Hi, we need a small run of tendon-driven prosthetic hands for the rehab research group: left hand, adult size, each standing on its own wrist stand. Volunteers will work them at a table to pick up everyday things, and our own workshop will build and repair them, about ten a year. The hand has to wrap round odd shapes, so a finger that touches early mustn't stop its neighbour. The thumb must meet the index finger for a pinch and get out of the way for a fist. Anything not motorised has to be set with the user's other hand, without tools.

The hard numbers: hold 0.3 kg in a wrap grip, also if the power drops, and go from open to fist in 4 seconds under load. No more than 100 mm across the palm without the thumb, 40 mm thick, and 215 mm from heel to middle fingertip. Under 600 g with the stand. The wrist tilts at least 25 degrees each way and locks there and upright. People will be rough: 100 N leaning on the middle of the palm, 50 N down on the middle of the thumb, 50 N pushing the longest fingertip back. It's dry indoor use. The control box exists: 12 V, about 5 W in all, two motor outputs and two position inputs, through one ten-way flat cable at 1 mm pitch. If the box hangs with a motor stalled, the hand must cut it off within 10 seconds. The stand takes M3 screws into the table board.

Aim for 2,000 euros a hand in material, bought parts and outside work. We have lathes, mills, presses, welding and a gear cutter here, and the usual suppliers for castings, sheet metal, mouldings, springs, every sort of 3D printing, plating and circuit boards.

## Design

**1. What the loads mean inside the hand**

- Wrap grip: 0.3 kg × 9.81 / 4 = 0.74 N at each fingertip.
- Lean on the palm: the middle of the palm is 65 mm above the wrist axle, so 100 N gives 6.5 N m.
- Push on the longest finger: 50 N acts about 73 mm from the knuckle. A stop 8.5 mm behind the pin then takes 50 × 73 / 8.5 ≈ 430 N.
- Knock on the thumb: 50 N, at most 30 mm from the upper thumb joint, gives 1.5 N m.

**2. Both motor outputs go to the fingers**

One output could drive four fingers and the other the thumb. A small 40 N actuator would then leave 10 N for each finger. In the fist, the middle joint gets (10 × 5.9 − 32 of spring) / 36 mm ≈ 0.75 N at the pad. That only equals the load, before friction. So each actuator pulls two fingers, and the thumb is set by hand. A motor for the thumb as well would need a third output, and add cost and mass.

I choose bought 12 V lead-screw actuators with 20 mm stroke and a potentiometer. A spool on a plain gearmotor could run back when the power drops. The lead screw holds about 35 N unpowered, so the pads keep on average (17.5 × 5.9 − 32) / 36 ≈ 2 N.

**3. Actuators in the palm, rods toward the wrist**

The cases are 15 wide and 21.5 deep. They lie side by side in the broad upper palm, and the palm comes to 33.5 mm thick. With the rods toward the fingers, the cases would fill the narrow heel, where cable and board belong, and the lines would have to spread in a short run under the knuckles.

The actuator for index and middle finger leans 15.5 degrees. Upright, its yoke would come out through the thumb side of the heel.

**4. One line for two fingers**

A line runs from one fingertip, round a yoke on the rod, to the next fingertip. When one finger stops, the line slides and the other goes on. Two lines tied to the rod would stop together. A pulley would do it with less friction, but needs an axle and more room. The yoke is polished aluminium with a groove floor of 7.9 mm radius, so both ends pass the 15 mm case with a few tenths of a millimetre to spare. At a friction of 0.1, the half turn splits 40 N into about 23 and 17 N.

The line meets no sharp edge:
- It leaves the deck and the proximal segment through mouths of 15 mm radius.
- It passes a 3 mm steel dowel above the knuckle.
- It winds on a 5 mm radius quadrant at the middle joint.

Each joint turns 85 degrees, or 1.48 rad. With mean arms of about 7.5 and 5.5 mm, that takes some 19 of the 20 mm stroke. The rest is for stretch. A hollow brass screw under each pad holds the knot and takes up 4 mm of slack.

**5. Steel where the fingers turn, aluminium posts, nylon elsewhere**

Elastic hinges would have fewer pieces, but they twist sideways under a push. I use two printed lugs, a 3.46 mm stainless pin in reamed 3.5 mm bores, and two 1 mm steel cheeks bonded into the upper segment. A bronze bush joins the cheeks. At 430 N, each lug bears 430 / (2 × 2.9 × 3.5) ≈ 21 MPa. A push on an open finger tries to pull the cheeks out of the segment, so a 2 mm dowel also ties them in at each knuckle.

The same push bends the knuckle post's tenon with 4.2 N m. Alone, its 8 × 7.3 mm section sees at least 4,200 / (8 × 7.3² / 6) ≈ 59 MPa, too much for PA12. So the four posts are printed in aluminium, which yields at about 200 MPa, for a little more mass and money. Their screws go straight into the metal.

A torsion spring opens each hinge. The knuckle's gives 17 N mm when open, against 11 N mm for the weight of the longest finger with the palm down. The middle joint's spring is weaker there, so that joint leads.

**6. A thumb that locks on steel teeth**

A friction joint would slip at 1.5 N m or be hard to set. Both thumb joints have a toothed ring in a toothed socket: 28 teeth, module 0.7, steps of 12.9 degrees. The base has nine positions over 103 degrees, and the upper joint six. A push of 1.7 mm moves the ring past the socket's teeth, and a spring returns it.

If one tooth took everything, it would see 1,500 / 9.8 / (1.1 × 1.3) ≈ 107 MPa in shear. Nylon would fail there; stainless steel holds. The base spindle reaches far into the palm. Its bearings are about 28 mm apart, so the knock's tilt of at most 2.8 N m becomes about 100 N on each.

**7. A wrist that locks with little play**

A clamped wrist needs a tool or a big knob. Here a steel pin enters one of three notches in the heel's tongue, at −30, 0 and +30 degrees. The pin is 15 mm from the axle, so the lean presses it with 6,500 / 15 ≈ 430 N, about 20 MPa on the nylon. Its nose is a wedge of 6 degrees a side. That takes up the scatter of the prints and doesn't slide out under load. Pushing a peg on the thumb side draws it out. Both axle bearings are in the column and are reamed in one pass.

**8. Cable and stall protection**

The flat cable loops behind the wrist, gripped by rubber pads on the column and in the heel. A junction board parts it into two five-way tails. A timer on the board cuts off both motors after 4 to 6 s. A loaded stroke takes 3.3 s, so a full stroke doesn't trip it.

**9. How it is made**

- **Printed pieces:** 16 shapes, the knuckle post in aluminium and the others in PA12 powder. Ten hands a year can't carry 16 moulds within 2,000 euros. Filament prints would be weak across their layers in the 2.9 mm lugs. Printed fits need 0.2 to 0.3 mm; bearing bores are reamed, and the posts are tapped M2.5.
- **Turned stainless 303:** pins, discs, caps, spindles, sleeve and thrust discs. The spindles are also milled and hobbed. The hinge bushes are turned from bronze, the line adjusters from brass.
- **Laser-cut stainless 304:** hinge cheeks, lock sockets and lock plates. Sockets and plates are then broached.
- **Milled:** the two yokes.
- **Moulded silicone:** finger pads and thumb sleeve, for friction.
- **Bought:** actuators, screws, inserts, dowels, clip, spacers, cable. Springs and junction board are made to order.

**10. Order of assembly**

1. Put spring, bolt and pin in the column; screw on the cheek.
2. Finish each finger on its post. In the palm, its neighbours would hide the hinge screws.
3. Set the posts in the palm and screw them from the back.
4. Fit yokes and actuators; thread and knot the lines with the rods in.
5. Fit and plug the board, then shell and back cover.
6. Build the thumb and lock it to the palm. Sockets and plates cure with the waxed spindles in place, which centre them.
7. Hold the peg in, set the hand on the column, fit sleeve and screw, clamp the cable.

For service, four screws free the back cover. The lines are adjusted with the pads rolled back, and a pushed-out bush frees a hinge spring.

**11. Check against the brief**

| Target | Verdict |
|---|---|
| Palm width 100 mm | Met: 89 |
| Thickness 40 mm | Met: 33.5 |
| Length 215 mm | Met: 193 with the fingers open |
| Mass 600 g | To be tested: estimate 520 g, 35 g of it in the aluminium posts |
| 0.3 kg wrap grip, also unpowered | To be tested: about 2 N a pad, and (14.8 × 5.9 − 32) / 36 ≈ 1.5 N at a line's slacker end, against 0.74 N |
| One finger stops, its neighbour goes on | Met: the line slides, and its free end gets about 17 N, where the springs need 6 N at most |
| Pinch, and thumb clear of the fist | Met: index and thumb meet after 14.4 of the rod's 20 mm, and the base turns the thumb 7 × 12.9 = 90 degrees aside for the fist |
| Set with one hand, no tools | To be tested with volunteers |
| Fist in 4 s | Met: 20 mm at 6 mm/s is 3.3 s |
| Wrist 25 degrees each way, locked | Met: 30 |
| 100 N on palm, 50 N on thumb | To be tested; the lean also pulls each of the foot's two screws with 100 × 113 / 17.5 / 2 ≈ 320 N, so their hold in the table board has to be worked out first |
| 50 N on fingertip | To be tested: about 60 MPa in the aluminium tenon, and up to 4,200 / (5.5 × 7.3² / 6) ≈ 86 MPa across its screw hole, where the metal yields at about 200; for its nylon socket, see below |
| 12 V, about 5 W | Not shown: both motors stalled take 2 × 0.21 A × 12 V = 5.0 W, and the draw of the board's relays and timer has to be added before the board is ordered |
| Ten-way cable, M3 foot | Met: two motors and two potentiometers take 2 × (2 + 3) = 10 ways at 1.0 mm pitch; the foot has two 3.4 mm holes |
| Dry indoor use | Met: PA12, aluminium and stainless steel need no coating there |
| Stall cut-off in 10 s | To be tested: 6 s at most |
| 2,000 euros | Not costed; printing, two bought drives and the hand-set thumb serve it, but prints, turned parts, actuators and board have to be quoted before release |

Weak spots:
- The nylon socket round the knuckle post's tenon has to take the fingertip push's 4.2 N m. From the 9.5 mm long tenon alone it would see about 6 × 4,200 / (8 × 9.5²) ≈ 35 MPa, not far below what PA12 bears, so the post's shoulder must bear on the deck. I would test that first; the test has to show that the socket holds. If it doesn't, tenon and socket must become larger.
- The index finger pinches with only about 2 N, and needs a friction of 0.3 to stay on the thumb.
- There is no key grip, and a bag of more than a kilogram or two pulls the fingers open.
- The thumb has a little play in its teeth, about 1 mm at the tip.

design.py (build123d, millimetres) builds the pieces and their assembly, and ends with product, the parts list, where each made piece names the folder of its shop programs. Its other words: bodies: what moves as one, the first standing still; joins: how the copies of a body hold; joints: a tree, each at 0 in the pose drawn; after: joints that move first; holds_by: the pair that keeps a setting, or hand, or load; flexible: thin and springy; stops: copies that meet at the end of a range; couples: gears, screws, belts and cables; springs: their two ends; cables: drawn only; order: each copy with the way it comes from, and how far; show: about six seconds of the product at work; stands: false if it is held, hung or bolted down; mounted: what a wall, door or bench holds; yearly: how many are made in a year; spec: the ratings, loads, sizes and flows of such a product; drives: what moves each axis; tools: tool points with their payload; tolerances: datums, sizes and fits that matter, by piece. Part 1 of 3:

FILE: design.py
"""Left prosthetic hand on its wrist column: printed nylon, steel hinges, two linear actuators with a line each, two thumb locks."""
import functools
import math

from build123d import *


# ---------------------------------------------------------------- sizes
GAP, CHAMFER = 0.3, 0.3                     # between printed faces; on pins and shafts
INSERT_D = {3: 4.0}                         # holes for heat-set inserts
CLEAR_D = {2: 2.2, 2.2: 2.6, 2.5: 2.9, 3: 3.4}
PILOT_D, HEAD_WAY = {1.6: 1.25, 2.2: 1.7}, 4.8  # for screws that cut their own thread; for the head of the larger
CAP_BORE = {2.5: 5.0, 3: 6.0}               # counterbores for ISO 4762
SINK_D, BOSS_D, INSERT_DEPTH = 6.72, 7, 5.5  # ISO 10642 M3; round an M3 insert
LEAD_IN, FIT = 0.8, 0.2                     # on printed tenons; a side, where a piece is pushed into a print

# Finger hinge: X along the pin, the lower part toward -Z, the palm side toward -Y
FLEX = 24.5
DISC_D, DISC_T, DISC_RIM, DISC_FLAT, DISC_CROWN, DISC_SINK = 12, 1.8, 0.9, 5.4, 16, 4.5
PIN_BORE, PIN_D, PIN_L, PIN_TAP = 3.5, 3.46, 13.7, 5
LUG_R, LUG_IN, LUG_OUT, LUG_LEAD, HINGE_ROOM = 5.8, 3.9, 6.8, 0.6, 6.3
CHEEK_T, CHEEK_R, CHEEK_IN = 1, 5.7, 2.7
TANG_FRONT, TANG_BACK, TANG_L, BOND = -3.5, 1.2, 18.5, 0.15
TANG_DOWEL, TANG_EYE, EYE_AT = dict(d=2, hole=2.1, length=14, end=-6.5), 2.3, ((TANG_FRONT + TANG_BACK) / 2, 13)  # through both tangs of a knuckle
BUSH_D, BUSH_SEAT, BUSH_EDGE, BUSH_L = 5, 5.02, 0.2, 2 * (CHEEK_IN + CHEEK_T)
SPACER_D, SPACER_BORE, SPACER_L = 8, 5.2, 5  # inside the knuckle's spring
COIL_WIRE, COIL_PITCH, COIL_TURNS, COIL_LEG, LEG_HOLE, LEG_FUNNEL = 0.7, 0.75, 6, 10, 1.3, 2.6
# Return springs: radius, and degrees wound up as posed. The knuckle's gives 17 N mm open and 35 shut, the middle joint's 5 and 32.
# Palm down, the longest finger weighs 11 N mm on its knuckle and 2 on its middle joint
KNUCKLE_COIL, MIDDLE_COIL = (4.7, 105), (3.1, 43)
PERCH_X, PERCH_R, PERCH_ANGLE = (-2.6, -0.6), 7.4, 32  # keeps the knuckle's spring wound until its hinge is closed
COIL_ANGLE = 360 * COIL_TURNS + FLEX
COIL_X = COIL_PITCH * COIL_ANGLE / 720
MITRE_UPPER, MITRE_LOWER, SHOULDER = 35, 48, 8.5
CLEAR_OF = 12                               # beyond any finger's side

# The line. Its arm is 5.6 to 8.7 about the knuckle, and 5.3 to 5.9 about the middle joint, where it is longest in the fist
LINE_D, LINE_BORE, LINE_Y, V_DEPTH, V_ROOT = 0.6, 1.6, -6, 12.5, 0.7
V_TOP, V_FOOT = (-3, -2.5, 9.5), (-V_DEPTH, LINE_Y + 1.2)  # the line's V relief: height, its root, half its mouth
V_POINT, V_OPEN = 0.2, 1.6                  # half the mouth at its foot: in a segment, in a post
TRUMPET_R, TRUMPET_L, TRUMPET_IN = 15, 5, 3.5  # where the line leaves a bore
GUIDE_Y, GUIDE_Z, GUIDE_BELOW = -9, -16, 7.5  # the waist of its way through the palm's deck
GUIDE_PIN, GUIDE_AT, GUIDE_LEAN = dict(d=3, length=6), (-6.1, 8.6), 20  # it slides round a steel dowel above the knuckle
QUADRANT_R, QUADRANT_BORE, QUADRANT_RIM, QUADRANT_W, QUADRANT_ARC = 5, 7.8, 5.7, 4.4, (75, 168)  # it winds on a grooved quadrant about the middle joint's pin
NOSE_R, NOSE_AT, LINE_OUT = 1.5, (-2, 7.4), (7, 9)  # from there it turns up round a nose, and ends under the pad
ADJUSTER_D, ADJUSTER_PITCH, ADJUSTER_L, ADJUSTER_HEAD, ADJUSTER_H, ADJUSTER_BORE = 2.5, 0.45, 7, 3, 4, 1
KNOT_D, KNOT_L, SLOT_W, SLOT_H, ADJUSTER_SEAT, ADJUSTER_OUT = 1.8, 2.8, 1, 0.8, 9.7, 2  # drawn halfway out

# Fingers: knuckle, turn about z, fan about y, proximal length, middle bone, fixed bend of the tip
LONG, MEDIUM, SHORT = (41, 25, 31), (38, 23, 37), (31, 17, 25)
FINGERS = {"index": ((-33.7, 1, 155), 10, -3.5, MEDIUM), "middle": ((-11.2, 3.5, 158.5), 5, 1.5, LONG),
           "ring": ((10.2, 3.3, 155.6), 4, 8, MEDIUM), "little": ((32.8, 5, 151), -4, 14.5, SHORT)}
POST_H, TENON_X, TENON_W, TENON_FRONT, TENON_BACK, TENON_H = 12, 1.3, 8, -4.8, 2.5, 9.5  # tenon
POST_SCREW_Z, POST_SCREW_Y = -17.5, 5
# Sections: height, half the width, depth toward the palm, depth toward the back, fullness
POST_ROWS = [(-13, 8.7, 9.8, 10, 2.7), (-9.5, 9.1, 10.2, 10.6, 2.8), (-6, 8.8, 8.8, 10.9, 2.7), (-2.5, 8.2, 7.2, 11, 2.35), (1, 7.6, 6, 11, 2.1)]
SPUR_ROWS = [(-1, 5.2, 1, 11), (3, 5.1, 1, 10.7), (9, 4.5, 1, 9), (16, 3.2, 1, 6.6)]
# In the segments, the height is a share of the bone's length and so many mm
PROXIMAL_ROWS = [(0, -1, 8.1, 8.1, 7.9), (0.17, 0, 8.4, 8.8, 7.8), (0.38, 0, 8.7, 9.5, 7.7), (0.6, 0, 8.6, 9.3, 7.7), (1, -7, 8.05, 7.4, 7.9), (1, 1, 7.6, 5.8, 7.9)]
OUTER_ROWS, KNEE_ROW = [(0, -1, 7.9, 7.9, 8.3), (0.33, 0, 7.8, 7.7, 8.2), (1, -6, 7.6, 7.2, 7.5, 2.25)], (0, 7.5, 7.1, 7.3, 2.1)
# Tips: Z along the last bone, the nail toward +Y. core radius, pad from, round from, round's length, window, two screws (z, seat), nail
PAD_WALL, PAD_GRIP, PAD_TAPER = 1.4, 0.2, 6
FINGER_TIP = dict(r=7, start=6, mid=15, nose=9.6, window=[(0.3, 28), (2.4, 19.5, 2), (10, 16.5), (10, 28)], screws=[(21, 5.8), (13.8, 7.4)],
                  nail=[(17.5, 3, -2.6, 6), (20.5, 4.4, -2.3, 6.1), (23.5, 4.7, -1.8, 5.4), (25.4, 4.3, -1.7, 4.6), (26.2, 3.4, -2, 3.9)])
THUMB_TIP = dict(r=9.3, start=40.5, mid=50, nose=12.5, window=[(-12, 64), (12, 54), (12, 70), (-12, 70)], screws=[(59.5, 5), (53, 8.6)],
                 nail=[(56, 3.5, -2.5, 7), (59, 5, -2.5, 6.9), (61.5, 5.4, -2.5, 6.2), (63.4, 5.3, -2.6, 5.5), (64.2, 4.6, -3, 4.9)])
NAIL_SCREW, NAIL_SCREW_L, NAIL_HEAD_D, NAIL_HEAD_H, PAD_EYE = 1.6, 6, 2.8, 1.3, 2.75

# Actuator of the PQ12 pattern: origin at the rear eye, the rod toward -Z
STROKE, OUT, EYES = 20, 6.5, 42
CASE_W, CASE_FRONT, CASE_BACK, CASE_TOP, CASE_L, EYE_T, EYE_R, ROD_D, ROD_L = 15, -5.5, 16, 3.2, 36.5, 4, 3, 6, 33
ROD_Y, EYE_D, NUT_D, NUT_L, RIB_T = -5.5, 3.1, 8, 3, 2
ACTUATOR_AT = [(-21.8, 135, -15.5), (18, 132, 2)]  # x, z, lean
ACTUATORS = [Pos(x, ROD_Y, z) * Rot(0, lean, 0) for x, z, lean in ACTUATOR_AT]
FINGER_RANGE = 85
RATIO = FINGER_RANGE / STROKE               # degrees of each hinge for a mm of line
OPEN = FLEX - OUT * RATIO                   # the hinge's angle at its stop
YOKE_R, YOKE_TOP, YOKE_FRONT, YOKE_BACK, YOKE_BORE, YOKE_DEPTH = 9.8, 3.5, -4.3, 6.7, 6.1, 7
SADDLE_R, SADDLE_W, SADDLE_END, SADDLE_CUTTER, FAIRLEAD_X, FAIRLEAD_D = 7.9, 1.2, 10, 8, 8.4, 1.1

# Palm. Rows: height, left side, right side, radius of the right front corner
PALM_FRONT, PALM_BACK, PALM_WALL, COVER_T, SHELL_T = -15, 13, 2, 3, 2.2
HEEL_Z, BAY_Z, FLOOR_Z = 56.5, 88, 59
FLARE_RIGHT, FLARE_LEFT = 11, 6             # the sides open toward the back, degrees
HEEL_ROWS = [(HEEL_Z, -15.5, 24.7, 9), (67, -16.3, 27.9, 9), (78, -19.3, 30.4, 7.5), (BAY_Z, -22.5, 31.3, 5)]
PALM_ROWS = [(BAY_Z, -36.3, 31.3, 5), (100, -36.3, 32.5, 4), (112, -36.3, 33.7, 3), (126, -36.3, 34.3, 3), (140, -36.3, 34.5, 3), (154, -36.3, 34.5, 3)]
ROOM_LEFT = [-13.5, -14.3, -17.3, -20.5, -24.5, -28.5, -33.5, -34.3, -34.3]
ROOM_OUTLINE = [(-40, 64.5), (1, 64.5), (1, FLOOR_Z), (45, FLOOR_Z), (45, 129.5), (24, 130), (12, 132), (5, 134.5), (-6, 136.5), (-14, 136.5), (-40, 132)]
DECK_ARCH = [(-50, 142.6), (-33, 144.3), (-11, 147.6), (10, 145.2), (30, 140.6), (48, 135.4)]
SHELL_ARCH = [(-50, 143.5), (-33, 146.3), (-18, 149.5), (-5, 150.1), (12, 147.2), (28, 143.3), (48, 136.5)]
LIP_Y, LIP_R = -10.8, 2.5
SHELL_EDGE = [(-22, 110), (-9, 94.5)]       # lower edge: over the thumb, over the heel
LEDGE_X, LEDGE_BACK_X, LEDGE_Z, LEDGE_TOP, SKIRT_Y, SKIRT_Z, SKIRT_LOW_Y = -44.5, -46.2, 115.5, (-37, 122), -3.5, 84.5, 6
OVERHANG_X, LEDGE_R, LEDGE_BLEND = -43.4, 1.8, 1.5
RELIEF_WALL, RELIEF_ROOF = [(-16, -7), (-3.5, 20)], [(21, 57.5), (-8, 69.4)]  # behind the thumb bracket: x, y and y, z
LONG_SCREWS, SHORT_SCREWS, SHELL_BOSS_Y = [(-33, 114), (31.5, 118)], [(-13, 72), (29.8, 76)], -9.5
PILLAR, COVER_R = 3.4, 1.2
DRAIN = (15, 64.5, 1.8)
BOARD_T, BOARD_AT = 1.2, (11, 7.2, 75)      # its origin is the flat cable's socket
BOARD_OUTLINE = [(16, -12.5), (10, -12.5), (10, -5.5), (-9, -5.5), (-9, -12.5), (-15, -12.5), (-15, 6), (-20.5, 6), (-20.5, 15.5), (-0.5, 15.5), (3, 19), (3, 40), (18, 40), (13, 21), (13, 15.5),
                 (31, 15.5), (27.5, 5.5), (20, 1), (20, -5.5), (16, -8.5)]  # the timer lies on a tab between the actuators
BOARD_HOLES, BOARD_HOLE_D, BOARD_R, STAND_R, STAND_L = [(-12, -9.5), (13, -9.5)], 2.4, 1, 2.6, 4.8
MOUTH_OUT, MOUTH_Z, STIFF_END, TAIL_X, TAIL_RUNS = 4.6, BOARD_T + 0.8, 3, 2, (12.8, 8.9)  # FFC sockets; each tail runs straight from its case

# Thumb. Both locks: Z inward from the outer face of the part that holds the toothed socket
BASE_AT, THUMB_TURN, THUMB_OUT, THUMB_Z, THUMB_RISE = (-39.5, -6.5), 12, 25.5, 96, 45
MODULE, TEETH, BACKLASH, RING_OUT = 0.7, 28, 0.06, 4
STEP, RING_D = 360 / TEETH, MODULE * (TEETH + 2)
BASE_RANGE, THUMB_RANGE = (-7 * STEP, STEP), (-2 * STEP, 3 * STEP)  # a position at every tooth: nine at the base, six above
COLLAR_Z, COLLAR_T, COLLAR_D, THRUST_D, THRUST_T, BARREL_D = 61, 5, 26.5, 23.5, 1.5, 21
FORK_W, FORK_GAP, FORK_R, HUB_R, RUN = 26, 13, 13, 11.6, 0.2
FAN_MIDDLE, FAN_HALF, FAN_CORE = 135, 59, 7  # the upper ring has teeth on top only
# The ring's inner row of teeth sits in a steel socket; a push takes it past the socket's teeth, and the thumb turns
SOCKET_T, SOCKET_LAND, SOCKET_BORE, SOCKET_TIP_D, SOCKET_ROOT_D, KEY_W, KEY_L = 4, 1.3, 21.5, 18.5, 21.3, 4, 3
SPIGOT_D, SPIGOT_L, SPIGOT_EDGE = 21.55, 1, 0.2  # the thrust disc is pressed into the socket's bore, 0.02 to 0.06 tight
SOCKET_AT, PUSH = COLLAR_T + SPIGOT_L - SOCKET_T, SOCKET_T - SOCKET_LAND - SPIGOT_L
SOCKET_BOND = 0.2                           # a side: the socket floats so far in its pocket, and sets where the spindle holds it
RING_IN, RING_GAP, NECK_D = COLLAR_T - PUSH, SOCKET_AT - 0.1, 17.4
CAP_D, CAP_RIM, CAP_H = 22, 1.3, 4.8
CAP_CROWN = ((CAP_D / 2) ** 2 + (CAP_H - CAP_RIM) ** 2) / (2 * (CAP_H - CAP_RIM))
STUD_D, STUD_PITCH, STUD_L, STUD_TAP, STUD_DRILL, RELIEF_D, RELIEF_W = 4, 0.7, 6, 7, 8.5, 3, 1.2
WINDOW, SQUARE, THRUST_BORE, SQUARE_D, SQUARE_TO = 10, 9.96, 13.5, 13.45, 9.2  # the square drives the lock plate, its corners run in the thrust disc
SHAFT_D, SHAFT_BORE, CLIP_D, CLIP_GROOVE, SHAFT_END, CENTRE_D = 4.96, 5, 3.2, 0.65, 2, 2
PLATE_AT, PLATE_T, PLATE_D, NOTCH_W, NOTCH_R, CHAMBER_D = COLLAR_T + THRUST_T + RUN, 3, 17.8, 3, 7, 14
LOCK_SPRING = dict(wire=0.6, outer=7.2, active_coils=3, free_length=10, fitted_length=6.6)
# The base spindle reaches far into the palm, which takes the thumb's tilt off the bracket; a screw across its waist keeps it in
BASE_TOP, UPPER_TOP, WAIST, WAIST_D, KNOB_D = 46, FORK_W + SHAFT_END, (40, 44.3), 2.3, 4.4
KEEPER = Pos(*BASE_AT, COLLAR_Z + WAIST[1] - 1.1) * Rot(0, 0, -15) * Pos(2.5, 6.5, 0)
BASE_STOP, UPPER_STOP = dict(r=7.5, d=3, hole=3.1, length=10, out=3, angle=33, entry=58), dict(r=8, d=4, hole=4.1, length=10, out=3.3)  # dowels
BARREL_TOP, FORK_EDGE, CHIN, MOUTH = BAY_Z - GAP, 1.5, 238, (-10, 232)  # angles about the upper lock
GUARD_AT, GUARD_D, GUARD_OUT, GUARD_BLEND = (12.8, 78), 3.4, 2.8, 4.5  # the nub over the upper button: radius and angle
THUMB_ROWS = [(5, 8, 8.4, 8.4), (12, 10, 10.3, 10.3), (20, 9.9, 9.8, 9.8), (29, 9.3, 8.9, 8.9), (THUMB_TIP["start"], 9.6, 9.6, 9.6)]
LUG_X, LUG_FRONT, LUG_BACK, LUG_TOP, LUG_HOLE = -24.5, -7, 9, (66.8, 60), (-20.5, 63.7, 2.5, 5)  # its back, and the hole's depth

FOOT_X, FOOT_W, FOOT_T, FOOT_R, FOOT_HOLES = (-46.5, 33), 35, 11, (17.4, 14), (-37, 27.5)
COLUMN_X, COLUMN_Y, COLUMN_R, SEAM_X, WRIST_Z, CROWN_R, TAPER_Z, TAPER_R = (-21, 22), 15.5, 2.5, -8.3, 48, 8, 42.5, 4
TONGUE_X, TONGUE_BORE, WRIST_STEP, WRIST_RANGE = (-14, 3.7), 6, 30, 32  # it locks at every step, and its stops lie beyond the last
EAR_X, EAR_Y, EAR_Z, EAR_R, EAR_NECK = -17, 13, (22.5, 42), 6.5, 6.5  # the column's ear under the cheek: both of the axle's bearings are in one piece
WINDOW_Z, SHELF_Z, APRON_Y, FLOOR_R = 34, 44, 13.5, 19.4
PEG_D, PEG_Z, PEG_X = 5.5, 30, -36
# A steel pin locks the tongue in three positions, and bears a lean of 100 N on the palm, 6.5 N m, with 20 MPa on a notch's flank
LOCK_R, LOCK_BORE, LOCK_D, LOCK_L, LOCK_IN, LOCK_NOSE, BOLT_TRAVEL = 15, 5, 4.95, 25, 7, 0.5, 7.5
# Its nose is a self-locking wedge, which finds a notch from 2.8 degrees off and seats without play. A notch may be printed 0.2 too wide or narrow, and lie 0.5 off its radius
WEDGE_TIP, WEDGE_ANGLE, WEDGE_RUNOUT, TAKE_UP, NOTCH_FROM = 2.8, 6, 2, 1, 12
LOCK_X, LOCK_Z = TONGUE_X[1] - LOCK_IN, WRIST_Z - LOCK_R
BOLT_W, CRANK_X, BAR_Z, BAR_END, BOLT_LOW, SPRING_X, SPRING_Z = 6.4, (-18.5, -16), (23.3, 28.3), 11.5, 17.8, -3, 20.5  # from the peg, under the tongue, to the pin
LINK, LINK_X, LINK_Z = dict(d=2, hole=2.1, length=10), 9, 25  # the dowel between bolt and pin
WRIST_SPRING = dict(wire=0.5, outer=4.8, active_coils=9, free_length=19.5, fitted_length=16)
SLEEVE_D, SLEEVE_BORE, SLEEVE_X, FLANGE_D, FLANGE_T = 5.96, 3.2, (EAR_X - RUN, 8.5), 7, 0.8
CHEEK_SCREWS, HEAD_SEAT_X = [(-10.5, 17.5), (10.5, 17.5)], -17.6
RIBBON_W, RIBBON_T, RIBBON_Z, RIBBON_WAYS, RIBBON_TOP, LOOP = 11, 0.3, 22, 10, 33, 9  # FFC, ten ways at 1.0 pitch
RIBBON_RUN = [(-16, COLUMN_Y), (-23, 16.2), (-34, 14.2), (-46, 13.3), (-58, 14), (-73.5, 17.3)]
CLAMP_X, CLAMP_W, CLAMP_T, CLAMP_SCREWS = 1.5, 6.5, 2, (14.1, 29.9)
GRIP_W, GRIP_T, GRIP_SQUEEZE, GRIP_Z = 3.5, 2, 0.4, 58.6  # rubber pads on the cable, at the column and in the heel
GRIP_ROOM = RIBBON_T + GRIP_T - GRIP_SQUEEZE

# ---------------------------------------------------------------- features that many pieces use
UP = (Align.CENTER, Align.CENTER, Align.MIN)
CUT, KEEP = Mode.SUBTRACT, Mode.INTERSECT
X, Y, Z = Vector(1, 0, 0), Vector(0, 1, 0), Vector(0, 0, 1)


def polar(r, angle):
    return r * math.cos(math.radians(angle)), r * math.sin(math.radians(angle))


def tan(angle):
    return math.tan(math.radians(angle))


def spot(place, *point):
    """A point of a placed frame, in the frame that it is placed in."""
    return (place * Pos(*point)).position


def way(place, *direction):
    return spot(place, *direction) - place.position


def facing(at, direction):
    """The place of a screw, insert or clip whose +Z points that way."""
    return Plane(at, z_dir=direction).location


def outline(plane, points):
    """A polygon; a third number rounds that corner."""
    with BuildSketch(plane) as sketch:
        Polygon(*[p[:2] for p in points], align=None)
        for u, v, r in (p for p in points if len(p) > 2):
            fillet(sketch.vertices().sort_by_distance((u, v, 0))[0], r)
    return sketch.sketch


def along_x(points, x0, x1, mode=Mode.ADD):
    extrude(outline(Plane.YZ.offset(x0), points), x1 - x0, dir=X, mode=mode)


def along_y(points, y0, y1, mode=Mode.ADD):
    extrude(outline(Plane.XZ.offset(-y0), points), y1 - y0, dir=Y, mode=mode)


def along_z(points, z0, z1, mode=Mode.ADD):
    extrude(outline(Plane.XY.offset(z0), points), z1 - z0, dir=Z, mode=mode)


def block(xs, ys, zs, mode=Mode.ADD):
    with Locations((sum(xs) / 2, sum(ys) / 2, sum(zs) / 2)):
        Box(*(abs(b - a) for a, b in (xs, ys, zs)), mode=mode)


def boss(at, direction, d, length, mode=Mode.ADD):
    with Locations(Plane(at, z_dir=direction)):
        Cylinder(d / 2, length, align=UP, mode=mode)


def hole(at, direction, d, depth):
    boss(at, direction, d, depth, CUT)


def countersink(at, direction, d, depth=None):
    """90 degrees, d across at the face."""
    depth = depth or d / 2 - 0.3
    with Locations(Plane(at, z_dir=direction)):
        Cone(d / 2, d / 2 - depth, depth, align=UP, mode=CUT)


def oval(plane, z, half, front, back, full=2.35):
    """A limb's section: half its width, its depth toward the palm and toward the back."""
    bend = lambda v: math.copysign(abs(v) ** (2 / full), v)
    turns = [polar(1, 15 + 30 * k) for k in range(12)]
    with BuildSketch(plane.offset(z)) as sketch:
        with BuildLine():
            Spline(*[(half * bend(s), (back - front) / 2 + (back + front) / 2 * bend(c)) for c, s in turns], periodic=True)
        make_face()
    return sketch.sketch


def ring(d, bore, z0, z1):
    with BuildPart() as piece:
        boss((0, 0, z0), Z, d, z1 - z0)
        hole((0, 0, z0), Z, bore, z1 - z0)
    return piece.part


def trumpet(length):
    """The mouth of a line's bore opens in an arc, so that the line meets no edge"""
    waist = LINE_BORE / 2
    rim = waist + TRUMPET_R - math.sqrt(TRUMPET_R ** 2 - length ** 2)
    with BuildPart() as mouth:
        with BuildSketch(Plane.XZ):
            with BuildLine():
                Polyline((rim, length), (0, length), (0, 0), (waist, 0))
                TangentArc((waist, 0), (rim, length), tangent=(0, 1))
            make_face()
        revolve(axis=Axis.Z)
    return mouth.part


# ---------------------------------------------------------------- finger hinge
def make_hinge_disc():
    with BuildPart() as disc:
        with BuildSketch(Plane.XZ):
            with BuildLine():
                Polyline((DISC_FLAT / 2, DISC_T), (0, DISC_T), (0, 0), (DISC_D / 2, 0), (DISC_D / 2, DISC_RIM))
                RadiusArc((DISC_D / 2, DISC_RIM), (DISC_FLAT / 2, DISC_T), -DISC_CROWN)
            make_face()
        revolve(axis=Axis.Z)
        hole((0, 0, 0), Z, CLEAR_D[2], DISC_T)
        countersink((0, 0, DISC_T), -Z, DISC_SINK)
    return disc.part


def make_hinge_pin():
    with BuildPart() as pin:
        Cylinder(PIN_D / 2, PIN_L)
        chamfer(pin.edges().filter_by(GeomType.CIRCLE), CHAMFER)
        hole((0, 0, -PIN_L / 2), Z, 1.6, PIN_L)
        for side in (1, -1):
            hole((0, 0, side * PIN_L / 2), -side * Z, 2, PIN_TAP)
    return pin.part


def make_hinge_bush():
    """Runs on the pin, and is pressed flush into both cheeks; pushed out, it frees the spring"""
    with BuildPart() as bush:
        Cylinder(BUSH_SEAT / 2, BUSH_L)
        chamfer(bush.edges().filter_by(GeomType.CIRCLE), BUSH_EDGE)
        Cylinder(PIN_BORE / 2, BUSH_L, mode=CUT)
    return bush.part


def cheek_outline():
    with BuildSketch() as cheek:
        Circle(CHEEK_R)
        add(outline(Plane.XY, [(TANG_FRONT, 0), (TANG_BACK, 0), (TANG_BACK, TANG_L, 1.5), (TANG_FRONT, TANG_L, 1.5)]))
    return cheek.sketch


def make_hinge_cheek():
    with BuildPart() as cheek:
        extrude(cheek_outline(), CHEEK_T)
        hole((0, 0, 0), Z, BUSH_D, CHEEK_T)
        hole((*EYE_AT, 0), Z, TANG_EYE, CHEEK_T)  # for the dowel at a knuckle; at a middle joint it keys the epoxy
    return cheek.part


def coil_path(coil):
    """In the lower part's frame: up one leg, round the pin, out along the other."""
    turns = Edge.make_helix(COIL_PITCH, 2 * COIL_X, coil[0]).moved(Plane.YZ.offset(-COIL_X).location)
    return Wire([Edge.make_line(turns @ 0 - (turns % 0) * COIL_LEG, turns @ 0), turns, Edge.make_line(turns @ 1, turns @ 1 + (turns % 1) * COIL_LEG)])


def return_spring(coil):
    """Opens the hinge"""
    path = coil_path(coil)
    with BuildPart() as spring:
        with BuildSketch(Plane(path @ 0, z_dir=path % 0)):
            Circle(COIL_WIRE / 2)
        sweep(path=path, is_frenet=True)
    return spring.part


def make_knuckle_spring():
    return return_spring(KNUCKLE_COIL)


def make_middle_spring():
    return return_spring(MIDDLE_COIL)


def leg_hole(coil):
    """x and y of the hole for a spring's upper leg, which runs on at the coil's pitch, and bears on the back of it."""
    return COIL_X + 0.7 * COIL_LEG * COIL_PITCH / (2 * math.pi * coil[0]), coil[0] - (LEG_HOLE - COIL_WIRE) / 2 + 0.03


@functools.cache
def fork_room(coil, foot):
    """What the lower part of a hinge gives up: two lugs stay, with a stop behind and a mitre in front."""
    toe, (x, y) = -SHOULDER / tan(MITRE_LOWER), leg_hole(coil)
    funnel = math.sqrt(HINGE_ROOM ** 2 - y ** 2) + GAP
    with BuildPart() as room:
        along_x([(0, 0), (15, 0), (15, 15), (-15, 15), (-15, -SHOULDER), (toe, -SHOULDER, 2)], -CLEAR_OF, CLEAR_OF)
        boss((-CLEAR_OF, 0, 0), X, 2 * LUG_R, 2 * CLEAR_OF, CUT)
        boss((-LUG_IN, 0, 0), X, 2 * HINGE_ROOM, 2 * LUG_IN)
        revolve(outline(Plane.XY, [(side * (LUG_IN + LUG_LEAD + r - LUG_R), r) for side, r in ((1, LUG_R - 1), (1, LUG_R + GAP), (-1, LUG_R + GAP), (-1, LUG_R - 1))]), Axis.X, 180)  # lead-in
        for side in (1, -1):
            boss((side * LUG_OUT, 0, 0), side * X, 2 * HINGE_ROOM, CLEAR_OF - LUG_OUT)
        boss((-CLEAR_OF, 0, 0), X, PIN_BORE, 2 * CLEAR_OF)
        boss((-x, y, 0), -Z, LEG_HOLE, COIL_LEG + 0.8)
        boss((-x, y, 0), -Z, LEG_FUNNEL, funnel)
        with Locations(facing((-x, y, -funnel), -Z)):
            Cone(LEG_FUNNEL / 2, LEG_HOLE / 4, (LEG_FUNNEL - LEG_HOLE / 2) / 2, align=UP)
        loft([outline(Plane.XY.offset(z), [(V_ROOT, root), (-V_ROOT, root), (-half, -CLEAR_OF), (half, -CLEAR_OF)]) for z, root, half in (V_TOP, (*V_FOOT, foot))])
    return room.part


@functools.cache
def root_room(coil):
    """What the upper part of a hinge gives up: room for the lugs, slots for the tangs, a hole for the spring's leg."""
    with BuildPart() as room:
        along_x([(0, 0), polar(16, -OPEN), (16, -8), (-16, -8), polar(18, 180 - MITRE_UPPER)], -CLEAR_OF, CLEAR_OF)
        boss((-CLEAR_OF, 0, 0), X, 2 * HINGE_ROOM, 2 * CLEAR_OF)
        for side in (1, -1):
            block((side * (CHEEK_IN - BOND), side * (CHEEK_IN + CHEEK_T + BOND)), (TANG_FRONT - BOND, TANG_BACK + BOND), (0, TANG_L))
        boss((*leg_hole(coil), 0), Z, LEG_HOLE, COIL_LEG + 0.8)
    return room.part


# ---------------------------------------------------------------- fingers
def make_knuckle_post():
    with BuildPart() as post:
        loft([oval(Plane.XY, *row) for row in POST_ROWS])
        split(bisect_by=Plane.XY.offset(-POST_H), keep=Keep.TOP)
        boss((-LUG_OUT, 0, 0), X, 2 * LUG_R, 2 * LUG_OUT)
        add(fork_room(KNUCKLE_COIL, V_OPEN), mode=CUT)
        block((PERCH_X[0] - 2 * GAP, PERCH_X[1] + 2 * GAP), (0, PERCH_R + GAP), (0, polar(PERCH_R, OPEN - PERCH_ANGLE)[1] - GAP), CUT)
        left, right, foot = TENON_X - TENON_W / 2, TENON_X + TENON_W / 2, -POST_H - TENON_H
        along_y([(left, -POST_H), (left, foot + LEAD_IN), (left + LEAD_IN, foot), (right - LEAD_IN, foot), (right, foot + LEAD_IN), (right, -POST_H)], TENON_FRONT, TENON_BACK)
        hole((TENON_X, TENON_BACK, POST_SCREW_Z), -Y, 2.5, TENON_BACK - TENON_FRONT)  # tapped M2.5
    return post.part


def sections(rows, length):
    return [oval(Plane.XY, share * length + more, *sizes) for share, more, *sizes in rows]


def line_bore(length):
    """The line's straight way through a proximal segment: origin at the foot of the V, Z away from the knuckle."""
    behind = GUIDE_AT[0] + GUIDE_PIN["d"] / 2 + LINE_BORE / 2 - GAP
    return Pos(0, LINE_Y, length - V_DEPTH) * Rot(math.degrees(math.atan2(behind - LINE_Y, length - V_DEPTH - GUIDE_AT[1])), 0, 0)


def proximal(length):
    bore, seat, half = line_bore(length), GUIDE_PIN["d"] + 2 * BOND, GUIDE_PIN["length"] / 2 + BOND
    with BuildPart() as segment:
        loft(sections(PROXIMAL_ROWS, length))
        loft([oval(Plane.XY, *row, 2.5) for row in SPUR_ROWS])
        boss((-LUG_OUT, 0, length), X, 2 * LUG_R, 2 * LUG_OUT)
        add(root_room(KNUCKLE_COIL), mode=CUT)
        with Locations((0, 0, length)):
            add(fork_room(MIDDLE_COIL, V_POINT), mode=CUT)
        # The hole for the tangs' dowel, the spring's perch, the guide pin's slot and the line's way
        hole((TANG_DOWEL["end"], *EYE_AT), X, TANG_DOWEL["hole"], 2 * CLEAR_OF)
        revolve(outline(Plane.XY.rotated((-PERCH_ANGLE, 0, 0)), [(PERCH_X[0], HINGE_ROOM), (PERCH_X[1], HINGE_ROOM), (PERCH_X[1], PERCH_R), (PERCH_X[0], PERCH_R)]), Axis.X, PERCH_ANGLE - OPEN)
        with Locations(Pos(0, *GUIDE_AT) * Rot(GUIDE_LEAN, 0, 0)):
            hole((-half, 0, 0), X, seat, 2 * half)
            block((-half, half), (-seat / 2, seat / 2), (-HINGE_ROOM, 0), CUT)
        block((-V_ROOT, V_ROOT), (-CLEAR_OF, GUIDE_AT[0]), (0, GUIDE_AT[1] - GUIDE_PIN["d"] / 2 + RUN), CUT)
        hole(bore.position, way(bore, 0, 0, -1), LINE_BORE, length - V_DEPTH)
        add(trumpet(TRUMPET_L).moved(bore * Pos(0, 0, -TRUMPET_IN)), mode=CUT)
    return segment.part


def make_proximal_long():
    return proximal(LONG[0])


def make_proximal_medium():
    return proximal(MEDIUM[0])


def make_proximal_short():
    return proximal(SHORT[0])


def tip_body(tip, wall=0.0):
    """The round end of a finger or the thumb; PAD_WALL larger, the outside of its pad; PAD_GRIP smaller, the inside."""
    r, start = tip["r"] + wall, tip["start"] - (0 if wall > 0 else 0.2)
    with BuildPart() as end:
        with BuildSketch(Plane.XZ):
            with BuildLine():
                EllipticalCenterArc((0, tip["mid"]), r, tip["nose"] + wall, start_angle=0, arc_size=90)
                if wall > 0:
                    Polyline((0, tip["mid"] + tip["nose"] + wall), (0, start), (r - wall / 2, start))
                    Line((r, tip["mid"]), (r, start + PAD_TAPER))
                    TangentArc((r, start + PAD_TAPER), (r - wall / 2, start), tangent=(0, -1))
                else:
                    Polyline((0, tip["mid"] + tip["nose"] + wall), (0, start), (r, start), (r, tip["mid"]))
            make_face()
        revolve(axis=Axis.Z)
    return end.part.rotate(Axis.Z, -90)


def bare_tip(tip):
    """Core, nail ledge and the seats of two screws: the rear one keeps the pad on, and the front one clamps a line's spare end."""
    with BuildPart() as end:
        add(tip_body(tip))
        loft([oval(Plane.XY, *row, 3) for row in tip["nail"]])
        for z, seat in tip["screws"]:
            boss((0, 0, z), Y, NAIL_HEAD_D, seat)
            hole((0, seat, z), Y, NAIL_HEAD_D + GAP, 6)
            hole((0, seat, z), -Y, PILOT_D[NAIL_SCREW], NAIL_SCREW_L + 0.6)
    return end.part


def pad_window(tip):
    with BuildPart() as window:
        along_x(tip["window"], -15, 15)
    return window.part


def pad(tip):
    with BuildPart() as sleeve:
        add(tip_body(tip, PAD_WALL))
        add(tip_body(tip, -PAD_GRIP), mode=CUT)
        add(pad_window(tip), mode=CUT)
        hole((0, 0, tip["screws"][1][0]), Y, PAD_EYE, 15)
    return sleeve.part


def make_finger_pad():
    return pad(FINGER_TIP)


def tip_place(size):
    return Pos(0, 0, size[1]) * Rot(size[2], 0, 0)


def line_way(size):
    """The line's straight way through an outer segment, past the nose: origin where it comes out under the pad, Z away from the hinge"""
    out = spot(tip_place(size), 0, *LINE_OUT)
    run = out - Vector(0, *NOSE_AT)
    return Pos(out) * Rot(math.degrees(math.asin((NOSE_R + LINE_BORE / 2) / run.length) - math.atan2(run.Y, run.Z)), 0, 0)


@functools.cache
def quadrant():
    """Stands between the cheeks, over the middle joint's spring, and has a round end"""
    (start, end), inner, half = QUADRANT_ARC, QUADRANT_BORE / 2, QUADRANT_W / 2
    with BuildPart() as sector:
        for outer, last in ((QUADRANT_RIM, end), (HINGE_ROOM + GAP, 180 - MITRE_UPPER)):
            revolve(outline(Plane.XY.rotated((start, 0, 0)), [(-half, inner), (half, inner), (half, outer), (-half, outer)]), Axis.X, last - start)
        boss((-half, *polar((QUADRANT_RIM + inner) / 2, end)), X, QUADRANT_RIM - inner, QUADRANT_W)
    return sector.part


@functools.cache
def line_groove():
    """Open toward the palm: its floor is the quadrant, and its roof ends in the nose"""
    y, z = NOSE_AT
    with BuildPart() as groove:
        along_x([(-CLEAR_OF, 0), (0, 0), (0, z), (y, z), (y, z - NOSE_R), (-CLEAR_OF, z - NOSE_R)], -V_ROOT, V_ROOT)
        hole((-V_ROOT, y, z), X, 2 * NOSE_R - 0.02, 2 * V_ROOT)
        hole((-V_ROOT, 0, 0), X, 2 * QUADRANT_R, 2 * V_ROOT)
    return groove.part


def outer_segment(size):
    bone, bend, tip, r = size[1], size[2], tip_place(size), FINGER_TIP["r"] + GAP
    knee, bore = Plane(Pos(0, 0, bone) * Rot(bend / 2, 0, 0)), line_way(size)
    with BuildPart() as segment:
        loft([*sections(OUTER_ROWS, bone), oval(knee, *KNEE_ROW), oval(Plane(tip), FINGER_TIP["start"], r, r, r, 2)])
        add(bare_tip(FINGER_TIP).moved(tip))
        add(root_room(MIDDLE_COIL), mode=CUT)
        add(quadrant())
        add(line_groove(), mode=CUT)
        # The line's bore, the core of the adjuster's thread and the room for its head
        for d, depth in ((LINE_BORE, bore.position.Z), (ADJUSTER_D - ADJUSTER_PITCH, ADJUSTER_SEAT + ADJUSTER_L + 2), (ADJUSTER_HEAD + GAP, ADJUSTER_SEAT)):
            hole(spot(bore, 0, 0, ADJUSTER_H), way(bore, 0, 0, -1), d, ADJUSTER_H + depth)
        countersink(spot(bore, 0, 0, -ADJUSTER_SEAT), way(bore, 0, 0, -1), ADJUSTER_D + GAP)
    return segment.part


def make_line_adjuster():
    """A hollow screw with the line's knot in its head: turned out, it takes up 4 mm of slack"""
    with BuildPart() as adjuster:
        Cylinder(ADJUSTER_HEAD / 2, ADJUSTER_H, align=UP)
        boss((0, 0, 0), -Z, ADJUSTER_D, ADJUSTER_L)
        chamfer(adjuster.edges().group_by(Axis.Z)[0], CHAMFER)
        hole((0, 0, ADJUSTER_H), -Z, ADJUSTER_BORE, ADJUSTER_H + ADJUSTER_L)
        hole((0, 0, ADJUSTER_H), -Z, KNOT_D, KNOT_L)
        with Locations(facing((0, 0, ADJUSTER_H - KNOT_L), -Z)):
            Cone(KNOT_D / 2, 0, KNOT_D / 2 / tan(59), align=UP, mode=CUT)
        block((-ADJUSTER_HEAD, ADJUSTER_HEAD), (-SLOT_W / 2, SLOT_W / 2), (ADJUSTER_H - SLOT_H, ADJUSTER_H), CUT)
    return adjuster.part


def make_outer_long():
    return outer_segment(LONG)


def make_outer_medium():
    return outer_segment(MEDIUM)


def make_outer_short():
    return outer_segment(SHORT)


KNUCKLES = [Pos(*at) * Rot(0, 0, turn) * Rot(0, fan, 0) for at, turn, fan, _ in FINGERS.values()]
SIZES = [finger[3] for finger in FINGERS.values()]
PROXIMALS = [knuckle * Rot(FLEX, 0, 0) for knuckle in KNUCKLES]
MIDDLES = [place * Pos(0, 0, size[0]) for place, size in zip(PROXIMALS, SIZES)]
OUTERS = [middle * Rot(FLEX, 0, 0) for middle in MIDDLES]
TIPS = [place * tip_place(size) for place, size in zip(OUTERS, SIZES)]
HINGES = [hinge for pair in zip(KNUCKLES, MIDDLES) for hinge in pair]
ADJUSTERS = [place * line_way(size) * Pos(0, 0, ADJUSTER_OUT - ADJUSTER_SEAT) for place, size in zip(OUTERS, SIZES)]


# ---------------------------------------------------------------- actuators
def make_actuator_case():
    with BuildPart() as case:
        half = CASE_W / 2
        along_z([(-half, CASE_FRONT, 2), (half, CASE_FRONT, 2), (half, CASE_BACK, 4), (-half, CASE_BACK, 4)], -CASE_L, -CASE_TOP)
        along_y([(-EYE_R, -CASE_TOP), (EYE_R, -CASE_TOP), (EYE_R, EYE_R, 2.9), (-EYE_R, EYE_R, 2.9)], -EYE_T / 2, EYE_T / 2)
        hole((0, -EYE_T / 2, 0), Y, EYE_D, EYE_T)
        hole((0, 0, -CASE_L), Z, ROD_D + 0.1, ROD_L - EYES + CASE_L)
        hole((0, 0, ROD_L - EYES - STROKE - NUT_L), Z, NUT_D + 0.1, STROKE + NUT_L)  # the travel of the lead screw's nut
    return case.part


def make_actuator_rod():
    with BuildPart() as rod:
        boss((0, 0, -EYE_R), Z, ROD_D, ROD_L + EYE_R)
        boss((0, 0, ROD_L), -Z, NUT_D, NUT_L)
        hole((0, -ROD_D, 0), Y, EYE_D, 2 * ROD_D)
    return rod.part


def yoke_outline():
    with BuildSketch() as saddle:
        with BuildLine():
            Polyline((-YOKE_R, 0), (-YOKE_R, YOKE_TOP), (YOKE_R, YOKE_TOP), (YOKE_R, 0))
            ThreePointArc((YOKE_R, 0), (0, -YOKE_R), (-YOKE_R, 0))
        make_face()
    return saddle.sketch


def make_line_yoke():
    """One line runs from a finger, round this saddle, to its neighbour: when one is stopped, it slides, and the other goes on closing."""
    with BuildSketch() as groove:
        SlotArc(CenterArc((0, 0), SADDLE_R + SADDLE_CUTTER / 2, 180 + SADDLE_END, 180 - 2 * SADDLE_END, mode=Mode.PRIVATE), SADDLE_CUTTER)
    with BuildPart() as yoke:
        extrude(yoke_outline().moved(Plane.XZ.offset(-YOKE_FRONT).location), YOKE_BACK - YOKE_FRONT, dir=Y)
        extrude(groove.sketch.moved(Plane.XZ.location), SADDLE_W / 2, both=True, mode=CUT)
        hole((0, 0, YOKE_TOP), -Z, YOKE_BORE, YOKE_DEPTH)
        countersink((0, 0, YOKE_TOP), -Z, YOKE_BORE + 2 * CHAMFER, 1)
        hole((0, 0, 0), -Y, CLEAR_D[3], -YOKE_FRONT)
        hole((0, 0, 0), Y, 3, YOKE_BACK)
        for side in (1, -1):
            hole((side * FAIRLEAD_X, 0, YOKE_TOP), -Z, FAIRLEAD_D, YOKE_DEPTH)
            countersink((side * FAIRLEAD_X, 0, YOKE_TOP), -Z, FAIRLEAD_D + 2 * CHAMFER)
    return yoke.part


YOKES = [place * Pos(0, 0, -EYES - OUT) for place in ACTUATORS]


# ---------------------------------------------------------------- thumb locks
def ring_outline(thickness, root, crest):
    """Involute teeth, that thick on the pitch circle; a tooth points along +X."""
    pitch = MODULE * TEETH / 2
    involute = lambda r: (lambda a: math.tan(a) - a)(math.acos(min(pitch * math.cos(math.radians(20)) / r, 1)))
    half = lambda r: math.degrees(thickness / 2 / pitch + involute(pitch) - involute(r))
    radii = root, (root + crest) / 2, crest
    with BuildSketch() as teeth:
        with BuildLine():
            for k in range(TEETH):
                rising, falling = ([polar(r, k * STEP + side * half(r)) for r in radii] for side in (-1, 1))
                ThreePointArc(*rising)
                ThreePointArc(rising[-1], polar(crest, k * STEP), falling[-1])
                ThreePointArc(*falling[::-1])
                ThreePointArc(falling[0], polar(root, (k + 0.5) * STEP), polar(root, (k + 1) * STEP - half(root)))
        make_face()
    return teeth.sketch


def fan_outline(grow=0.0, swing=(0, 0)):
    """What stays of the upper ring: its core, and two flanks that run out to the first and the last tooth; with a swing, the room that it sweeps."""
    core, lean = FAN_CORE + grow, FAN_HALF + math.degrees(math.acos(FAN_CORE / (RING_D / 2)))
    angles = [FAN_MIDDLE - lean - swing[1], FAN_MIDDLE + lean - swing[0]]
    touch = [Vector(*polar(core, angle)) for angle in angles]
    far = [point + Vector(*polar(RING_D, angle - side * 90)) for point, angle, side in zip(touch, angles, (-1, 1))]
    with BuildSketch() as fan:
        with BuildLine():
            Polyline(touch[0], far[0], polar(RING_D, FAN_MIDDLE), far[1], touch[1])
            ThreePointArc(touch[1], polar(core, sum(angles) / 2 + 180), touch[0])
        make_face()
    return fan.sketch


def socket_outline(grow=0.0):
    with BuildSketch() as socket:
        Circle(THRUST_D / 2 + grow)
        Rectangle(THRUST_D / 2 + KEY_L + grow, KEY_W + 2 * grow, align=(Align.MIN, Align.CENTER))
    return socket.sketch


def socket_teeth():
    return ring_outline(math.pi * MODULE / 2, SOCKET_TIP_D / 2, SOCKET_ROOT_D / 2)


def make_lock_socket():
    """Inside teeth, a key, and a bore in which the pushed ring turns and the thrust disc is seated"""
    with BuildPart() as socket:
        extrude(socket_outline(), SOCKET_T)
        extrude(socket_teeth(), SOCKET_T, dir=Z, mode=CUT)
        hole((0, 0, SOCKET_LAND), Z, SOCKET_BORE, SOCKET_T)
    return socket.part


def socket_room(fan=False):
    """In the part that stands: the ring's way, and the pocket that socket and thrust disc enter from within."""
    with BuildPart() as room:
        boss((0, 0, 0), Z, SOCKET_BORE, SOCKET_AT)
        if fan:
            extrude(fan_outline(GAP, THUMB_RANGE), SOCKET_AT, dir=Z, mode=KEEP)
        extrude(socket_outline(SOCKET_BOND).moved(Pos(0, 0, SOCKET_AT)), 2 * (PLATE_AT - SOCKET_AT))
    return room.part


def plate_outline(grow=0.0):
    with BuildSketch() as plate:
        Circle(PLATE_D / 2 + grow)
        with PolarLocations(NOTCH_R + grow, 4):
            Rectangle(PLATE_D, NOTCH_W - 2 * grow, align=(Align.MIN, Align.CENTER), mode=CUT)
    return plate.sketch


@functools.cache
def lock_room():
    """In the part that turns: the plate's pocket, room for the pushed square, the spring's seat and the bore"""
    with BuildPart() as room:
        extrude(plate_outline(BOND).moved(Pos(0, 0, PLATE_AT)), PLATE_T)
        boss((0, 0, PLATE_AT), Z, CHAMBER_D, SQUARE_TO + PUSH + GAP - PLATE_AT)
        boss((0, 0, SQUARE_TO), Z, LOCK_SPRING["outer"] + 2 * GAP, LOCK_SPRING["fitted_length"])
        boss((0, 0, SQUARE_TO), Z, SHAFT_BORE, BASE_TOP)
    return room.part


def make_lock_plate():
    """Keyed into the part that turns; the spindle's square slides in it, and never leaves it"""
    with BuildPart() as plate:
        extrude(plate_outline(), PLATE_T)
        Box(WINDOW, WINDOW, PLATE_T, align=UP, mode=CUT)
    return plate.part


def make_thrust_disc():
    """The spindle's outer bearing, and the button's stop: pressed into the socket, it ends a push while the socket's teeth stand in the ring's neck."""
    with BuildPart() as disc:
        Cylinder(SPIGOT_D / 2, SPIGOT_L, align=UP)
        chamfer(disc.edges().group_by(Axis.Z)[0], SPIGOT_EDGE)
        boss((0, 0, SPIGOT_L), Z, THRUST_D, THRUST_T - SPIGOT_L)
        hole((0, 0, 0), Z, THRUST_BORE, THRUST_T)
        countersink((0, 0, 0), Z, THRUST_BORE + 2 * CHAMFER, 1)
    return disc.part


def spindle(top, fan=False):
    """Toothed ring with a neck between its two rows, square and shaft."""
    with BuildPart() as lock:
        extrude(ring_outline(math.pi * MODULE / 2 - BACKLASH, RING_D / 2 - 2.25 * MODULE, RING_D / 2).moved(Pos(0, 0, -RING_OUT)), RING_OUT + RING_IN, dir=Z)
        add(ring(CAP_D, NECK_D, 0, RING_GAP), mode=CUT)
        if fan:
            extrude(fan_outline(), RING_D, both=True, mode=KEEP)
        boss((0, 0, 0), Z, SHAFT_D, top)
        chamfer(lock.edges().group_by(Axis.Z)[-1], CHAMFER)
        countersink((0, 0, top), -Z, CENTRE_D, CENTRE_D / 2 - 0.05)
        with BuildSketch(Plane.XY.offset(RING_IN)):
            Circle(SQUARE_D / 2)
            Rectangle(SQUARE, SQUARE, mode=KEEP)
        extrude(amount=SQUARE_TO - RING_IN)
        hole((0, 0, -RING_OUT), Z, STUD_D, STUD_TAP)
        hole((0, 0, -RING_OUT), Z, STUD_D - STUD_PITCH, STUD_DRILL)
    return lock.part

def make_base_spindle():
    with BuildPart() as lock:
        add(spindle(BASE_TOP))
        add(ring(CHAMBER_D, WAIST_D, *WAIST), mode=CUT)
        add(ring(CHAMBER_D, KNOB_D, WAIST[1], BASE_TOP), mode=CUT)
    return lock.part


def make_upper_spindle():
    with BuildPart() as lock:
        add(spindle(UPPER_TOP, fan=True))
        add(ring(CHAMBER_D, CLIP_D, FORK_W, FORK_W + CLIP_GROOVE), mode=CUT)  # for a DIN 6799 clip
    return lock.part


def make_push_cap():
    """Its stud goes into the spindle with thread lock."""
    with BuildPart() as cap:
        with BuildSketch(Plane.XZ):
            with BuildLine():
                Polyline((0, CAP_H), (0, -STUD_L), (STUD_D / 2 - 0.5, -STUD_L), (STUD_D / 2, 0.5 - STUD_L), (STUD_D / 2, -RELIEF_W),
                         (RELIEF_D / 2, -RELIEF_W), (RELIEF_D / 2, 0), (CAP_D / 2 - CHAMFER, 0), (CAP_D / 2, CHAMFER), (CAP_D / 2, CAP_RIM))
                RadiusArc((CAP_D / 2, CAP_RIM), (0, CAP_H), -CAP_CROWN)
            make_face()
        revolve(axis=Axis.Z)
    return cap.part


def coil(spring):
    with BuildPart() as wound:
        Cylinder(spring["outer"] / 2, spring["fitted_length"], align=UP)
        hole((0, 0, 0), Z, spring["outer"] - 2 * spring["wire"], spring["fitted_length"])
    return wound.part


def make_lock_spring():
    return coil(LOCK_SPRING)


def stop_slot(stop, start, end):
    """A curved slot in which a dowel runs from one angle to the other, and just past the last tooth"""
    short = math.degrees((GAP - FIT) / stop["r"])
    with BuildPart() as slot:
        with BuildSketch():
            SlotArc(CenterArc((0, 0), stop["r"], start + short, end - start - 2 * short, mode=Mode.PRIVATE), stop["d"] + 2 * GAP)
        extrude(amount=stop["out"] + 2 * FIT, dir=Z)
    return slot.part


# ---------------------------------------------------------------- thumb
CARRIER = Pos(*BASE_AT, 0) * Rot(0, 0, THUMB_TURN)
IN_CARRIER = Pos(0, -THUMB_OUT, THUMB_Z) * Rot(90 - THUMB_RISE, 0, 0)
ACROSS = Pos(-FORK_W / 2, 0, 0) * Rot(0, 90, 0)  # the upper lock, seen from the thumb
THUMB = CARRIER * IN_CARRIER
THUMB_END = THUMB * Rot(0, 0, 180)
BASE_LOCK, UPPER_LOCK = CARRIER * Pos(0, 0, COLLAR_Z), THUMB * ACROSS
BASE_DOWEL = (*polar(BASE_STOP["r"], BASE_STOP["angle"]), BAY_Z - BASE_STOP["out"])


def make_thumb():
    hub = FORK_GAP / 2 - RUN
    with BuildPart() as thumb:
        loft([oval(Plane.XY, *row, 2.05) for row in THUMB_ROWS])
        add(bare_tip(THUMB_TIP).rotate(Axis.Z, 180))
        for side in (1, -1):
            hole((side * hub, 0, 0), side * X, 2 * (FORK_R + GAP), 10)
        boss((-hub, 0, 0), X, 2 * HUB_R, 2 * hub)
        add(lock_room().moved(ACROSS), mode=CUT)
        add(stop_slot(UPPER_STOP, *THUMB_RANGE).moved(Pos(hub - UPPER_STOP["out"] - 2 * FIT, 0, 0) * Rot(0, 90, 0)), mode=CUT)
    return thumb.part


def make_thumb_sleeve():
    return pad(THUMB_TIP)


def make_thumb_carrier():
    bottom, half, r = COLLAR_Z + PLATE_AT, FORK_W / 2, BARREL_D / 2
    with BuildPart() as guard:
        for x, radius in ((-GUARD_OUT, GUARD_AT[0]), (0, GUARD_AT[0]), (GUARD_BLEND, FORK_R - GUARD_D / 2 - RUN)):
            with BuildSketch(Plane.YZ.offset(x - half)):
                with Locations(Vector(-THUMB_OUT, THUMB_Z) + Vector(*polar(radius, GUARD_AT[1]))):
                    Circle(GUARD_D / 2)
        loft(ruled=True)
        fillet(guard.edges().group_by(Axis.X)[0], 1.2)
    with BuildPart() as carrier:
        with BuildSketch(Plane.YZ):
            with Locations((-THUMB_OUT, THUMB_Z)):
                Circle(FORK_R)
            chin = Vector(-THUMB_OUT, THUMB_Z) + Vector(*polar(FORK_R - 0.01, CHIN))
            Polygon((-2, bottom + 3), (-2, BARREL_TOP), (FORK_R - THUMB_OUT - 0.01, BARREL_TOP), (FORK_R - THUMB_OUT - 0.01, THUMB_Z), (-THUMB_OUT, THUMB_Z),
                    (chin.X, chin.Y), (-THUMB_OUT + 3, bottom + 11), (-6, bottom + 3), align=None)
        extrude(amount=half, both=True)
        fillet([e for face in carrier.faces().filter_by(Axis.X) for e in face.edges()], FORK_EDGE)
        along_z([(r - 0.4, -2), (half + 0.5, -12, 10), (half + 0.5, -45), (-half - 0.5, -45), (-half - 0.5, -12, 10), (0.4 - r, -2)], bottom, THUMB_Z + 20, KEEP)
        boss((0, 0, bottom), Z, BARREL_D, BARREL_TOP - bottom)
        add(guard.part)
        along_z([(half - 8.5, -11.5), (half + 1, -16.4), (half + 1, -11.5)], BAY_Z - 1, THUMB_Z + FORK_R, CUT)  # clears the palm in the innermost position
        hole((-FORK_GAP / 2, -THUMB_OUT, THUMB_Z), X, THRUST_D + 2 * SOCKET_BOND, FORK_GAP)
        along_x([(-THUMB_OUT + y, THUMB_Z + z) for y, z in ((0, 0), polar(20, MOUTH[0]), (20, 20), (-20, 20), polar(22, MOUTH[1]))], -FORK_GAP / 2, FORK_GAP / 2, CUT)
        add(lock_room().moved(Pos(0, 0, COLLAR_Z)), mode=CUT)
        add(socket_room(fan=True).moved(IN_CARRIER * ACROSS), mode=CUT)
        hole((0, -THUMB_OUT, THUMB_Z), X, SHAFT_BORE, half)
        hole(spot(IN_CARRIER, 0, 0, -UPPER_STOP["r"]), X, UPPER_STOP["hole"], half)
        # The slot for the palm's stop dowel, and its way in
        floor, way_in = BASE_DOWEL[2] - GAP, BASE_STOP["d"] / 2 + RUN
        add(stop_slot(BASE_STOP, *(BASE_STOP["angle"] - a for a in BASE_RANGE[::-1])).moved(Pos(0, 0, floor)), mode=CUT)
        with Locations(Pos(*BASE_DOWEL[:2], floor) * Rot(0, 0, BASE_STOP["entry"])):
            block((0, r), (-way_in, way_in), (0, BASE_STOP["out"]), CUT)
    return carrier.part


def thumb_bracket():
    """The collar under the thumb, and the lug by which it grows out of the heel."""
    x, y = BASE_AT
    with BuildPart() as bracket:
        boss((x, y, COLLAR_Z), Z, COLLAR_D, COLLAR_T)
        fillet(bracket.edges().filter_by(GeomType.CIRCLE), 0.8)
        along_z([(x + 6, y - 10.5), (LUG_X - 1.5, LUG_FRONT - 3.5, 4), (LUG_X + 0.5, LUG_FRONT), (LUG_X + 0.5, LUG_BACK), (x - 3, LUG_BACK, 4), (x - 8.5, y + 9)], COLLAR_Z, COLLAR_Z + COLLAR_T)
        along_x([(LUG_FRONT, HEEL_Z), (LUG_BACK, HEEL_Z), (LUG_BACK, LUG_TOP[1]), (LUG_FRONT, LUG_TOP[0])], LUG_X, RELIEF_WALL[1][0])
        along_y([(LUG_X - 5, COLLAR_Z), (LUG_X, HEEL_Z), (LUG_X, COLLAR_Z)], LUG_FRONT, LUG_BACK)
        along_y([(x - 1, COLLAR_Z), (x + 8, HEEL_Z, 4), (LUG_X, HEEL_Z), (LUG_X, COLLAR_Z)], y + 10, LUG_BACK)  # a rib behind the button
        add(socket_room().moved(BASE_LOCK), mode=CUT)
        hole((x, y, COLLAR_Z), -Z, CAP_D + 2 * GAP, 6)
    return bracket.part


# ---------------------------------------------------------------- palm
def palm_body(rows, grow=0.0, back=PALM_BACK, flare=FLARE_LEFT, radius=None):
    """A smooth body through the rows, that much larger at the front and sides."""
    front = PALM_FRONT - grow
    side = lambda x, angle, y: (x + (y - PALM_FRONT) * tan(angle), y)
    with BuildPart() as body:
        loft([outline(Plane.XY.offset(z), [(*side(left - grow, -flare, front), radius or 3), (*side(right + grow, FLARE_RIGHT, front), radius or r),
                                           side(right + grow, FLARE_RIGHT, back), side(left - grow, -flare, back)]) for z, left, right, r in rows])
    return body.part


def under(arch, lift=0.0):
    """All that lies under an arch across the palm."""
    with BuildPart() as below:
        with BuildSketch(Plane.XZ):
            with BuildLine():
                top = Spline(*[(x, z + lift) for x, z in arch])
                Polyline(top @ 1, (arch[-1][0], 0), (arch[0][0], 0), top @ 0)
            make_face()
        extrude(amount=30, both=True)
    return below.part


@functools.cache
def seat_room():
    """A knuckle post's seat."""
    with BuildPart() as room:
        extrude(oval(Plane.XY, -POST_H, *(size + GAP for size in POST_ROWS[1][1:4]), POST_ROWS[1][4]), POST_H, dir=Z)
    return room.part


def heel_relief(grow=0.0):
    """The heel's back corner is cut away behind the thumb bracket."""
    with BuildPart() as relief:
        along_z([(-30, RELIEF_WALL[0][1]), *((x + grow, y) for x, y in RELIEF_WALL), (-30, RELIEF_WALL[1][1])], HEEL_Z, BAY_Z)
        along_x([*((y, WRIST_Z) for y, _ in RELIEF_ROOF[::-1]), *((y, z + grow) for y, z in RELIEF_ROOF)], -31, 5, KEEP)
    return relief.part


@functools.cache
def palm_skin(back):
    with BuildPart() as skin:
        add(palm_body(PALM_ROWS, back=back))
        add(under(DECK_ARCH), mode=KEEP)
        add(palm_body(HEEL_ROWS, back=back, flare=0))
        add(heel_relief(), mode=CUT)
        for knuckle in KNUCKLES:
            add(seat_room().moved(knuckle), mode=CUT)
    return skin.part


@functools.cache
def palm_room():
    """For the actuators, yokes and board; open to the back"""
    rows = [(z, left, right - PALM_WALL, max(r - PALM_WALL, 1)) for (z, _, right, r), left in zip(HEEL_ROWS + PALM_ROWS[1:], ROOM_LEFT)]
    with BuildPart() as room:
        add(palm_body([(z, left - PALM_WALL, right + PALM_WALL, r) for z, left, right, r in rows], -PALM_WALL, PALM_BACK + 1, 0))
        along_y(ROOM_OUTLINE, -20, 20, KEEP)
        block((-5.5, 2), (BOARD_AT[1], 20), (FLOOR_Z + 3, 65))
        add(heel_relief(1.2), mode=CUT)
    return room.part


def pocket_ribs():
    """Bed and side ribs of one actuator, and the boss for its rear eye"""
    half, wall = CASE_W / 2 + 0.2, PALM_FRONT + 1 - ROD_Y
    with BuildPart() as ribs:
        block((-half - RIB_T, half + RIB_T), (wall, -RIB_T), (-CASE_L + 4, -CASE_TOP - 5))
        block((-half, half), (CASE_FRONT, 0), (-CASE_L, 0), CUT)
        block((-4.5, 4.5), (wall, -EYE_T / 2), (-CASE_TOP + 0.2, 5))
    return ribs.part


def wedge(length):
    """Half the width of the lock pin's nose, so far from its tip."""
    return WEDGE_TIP / 2 + length * tan(WEDGE_ANGLE)
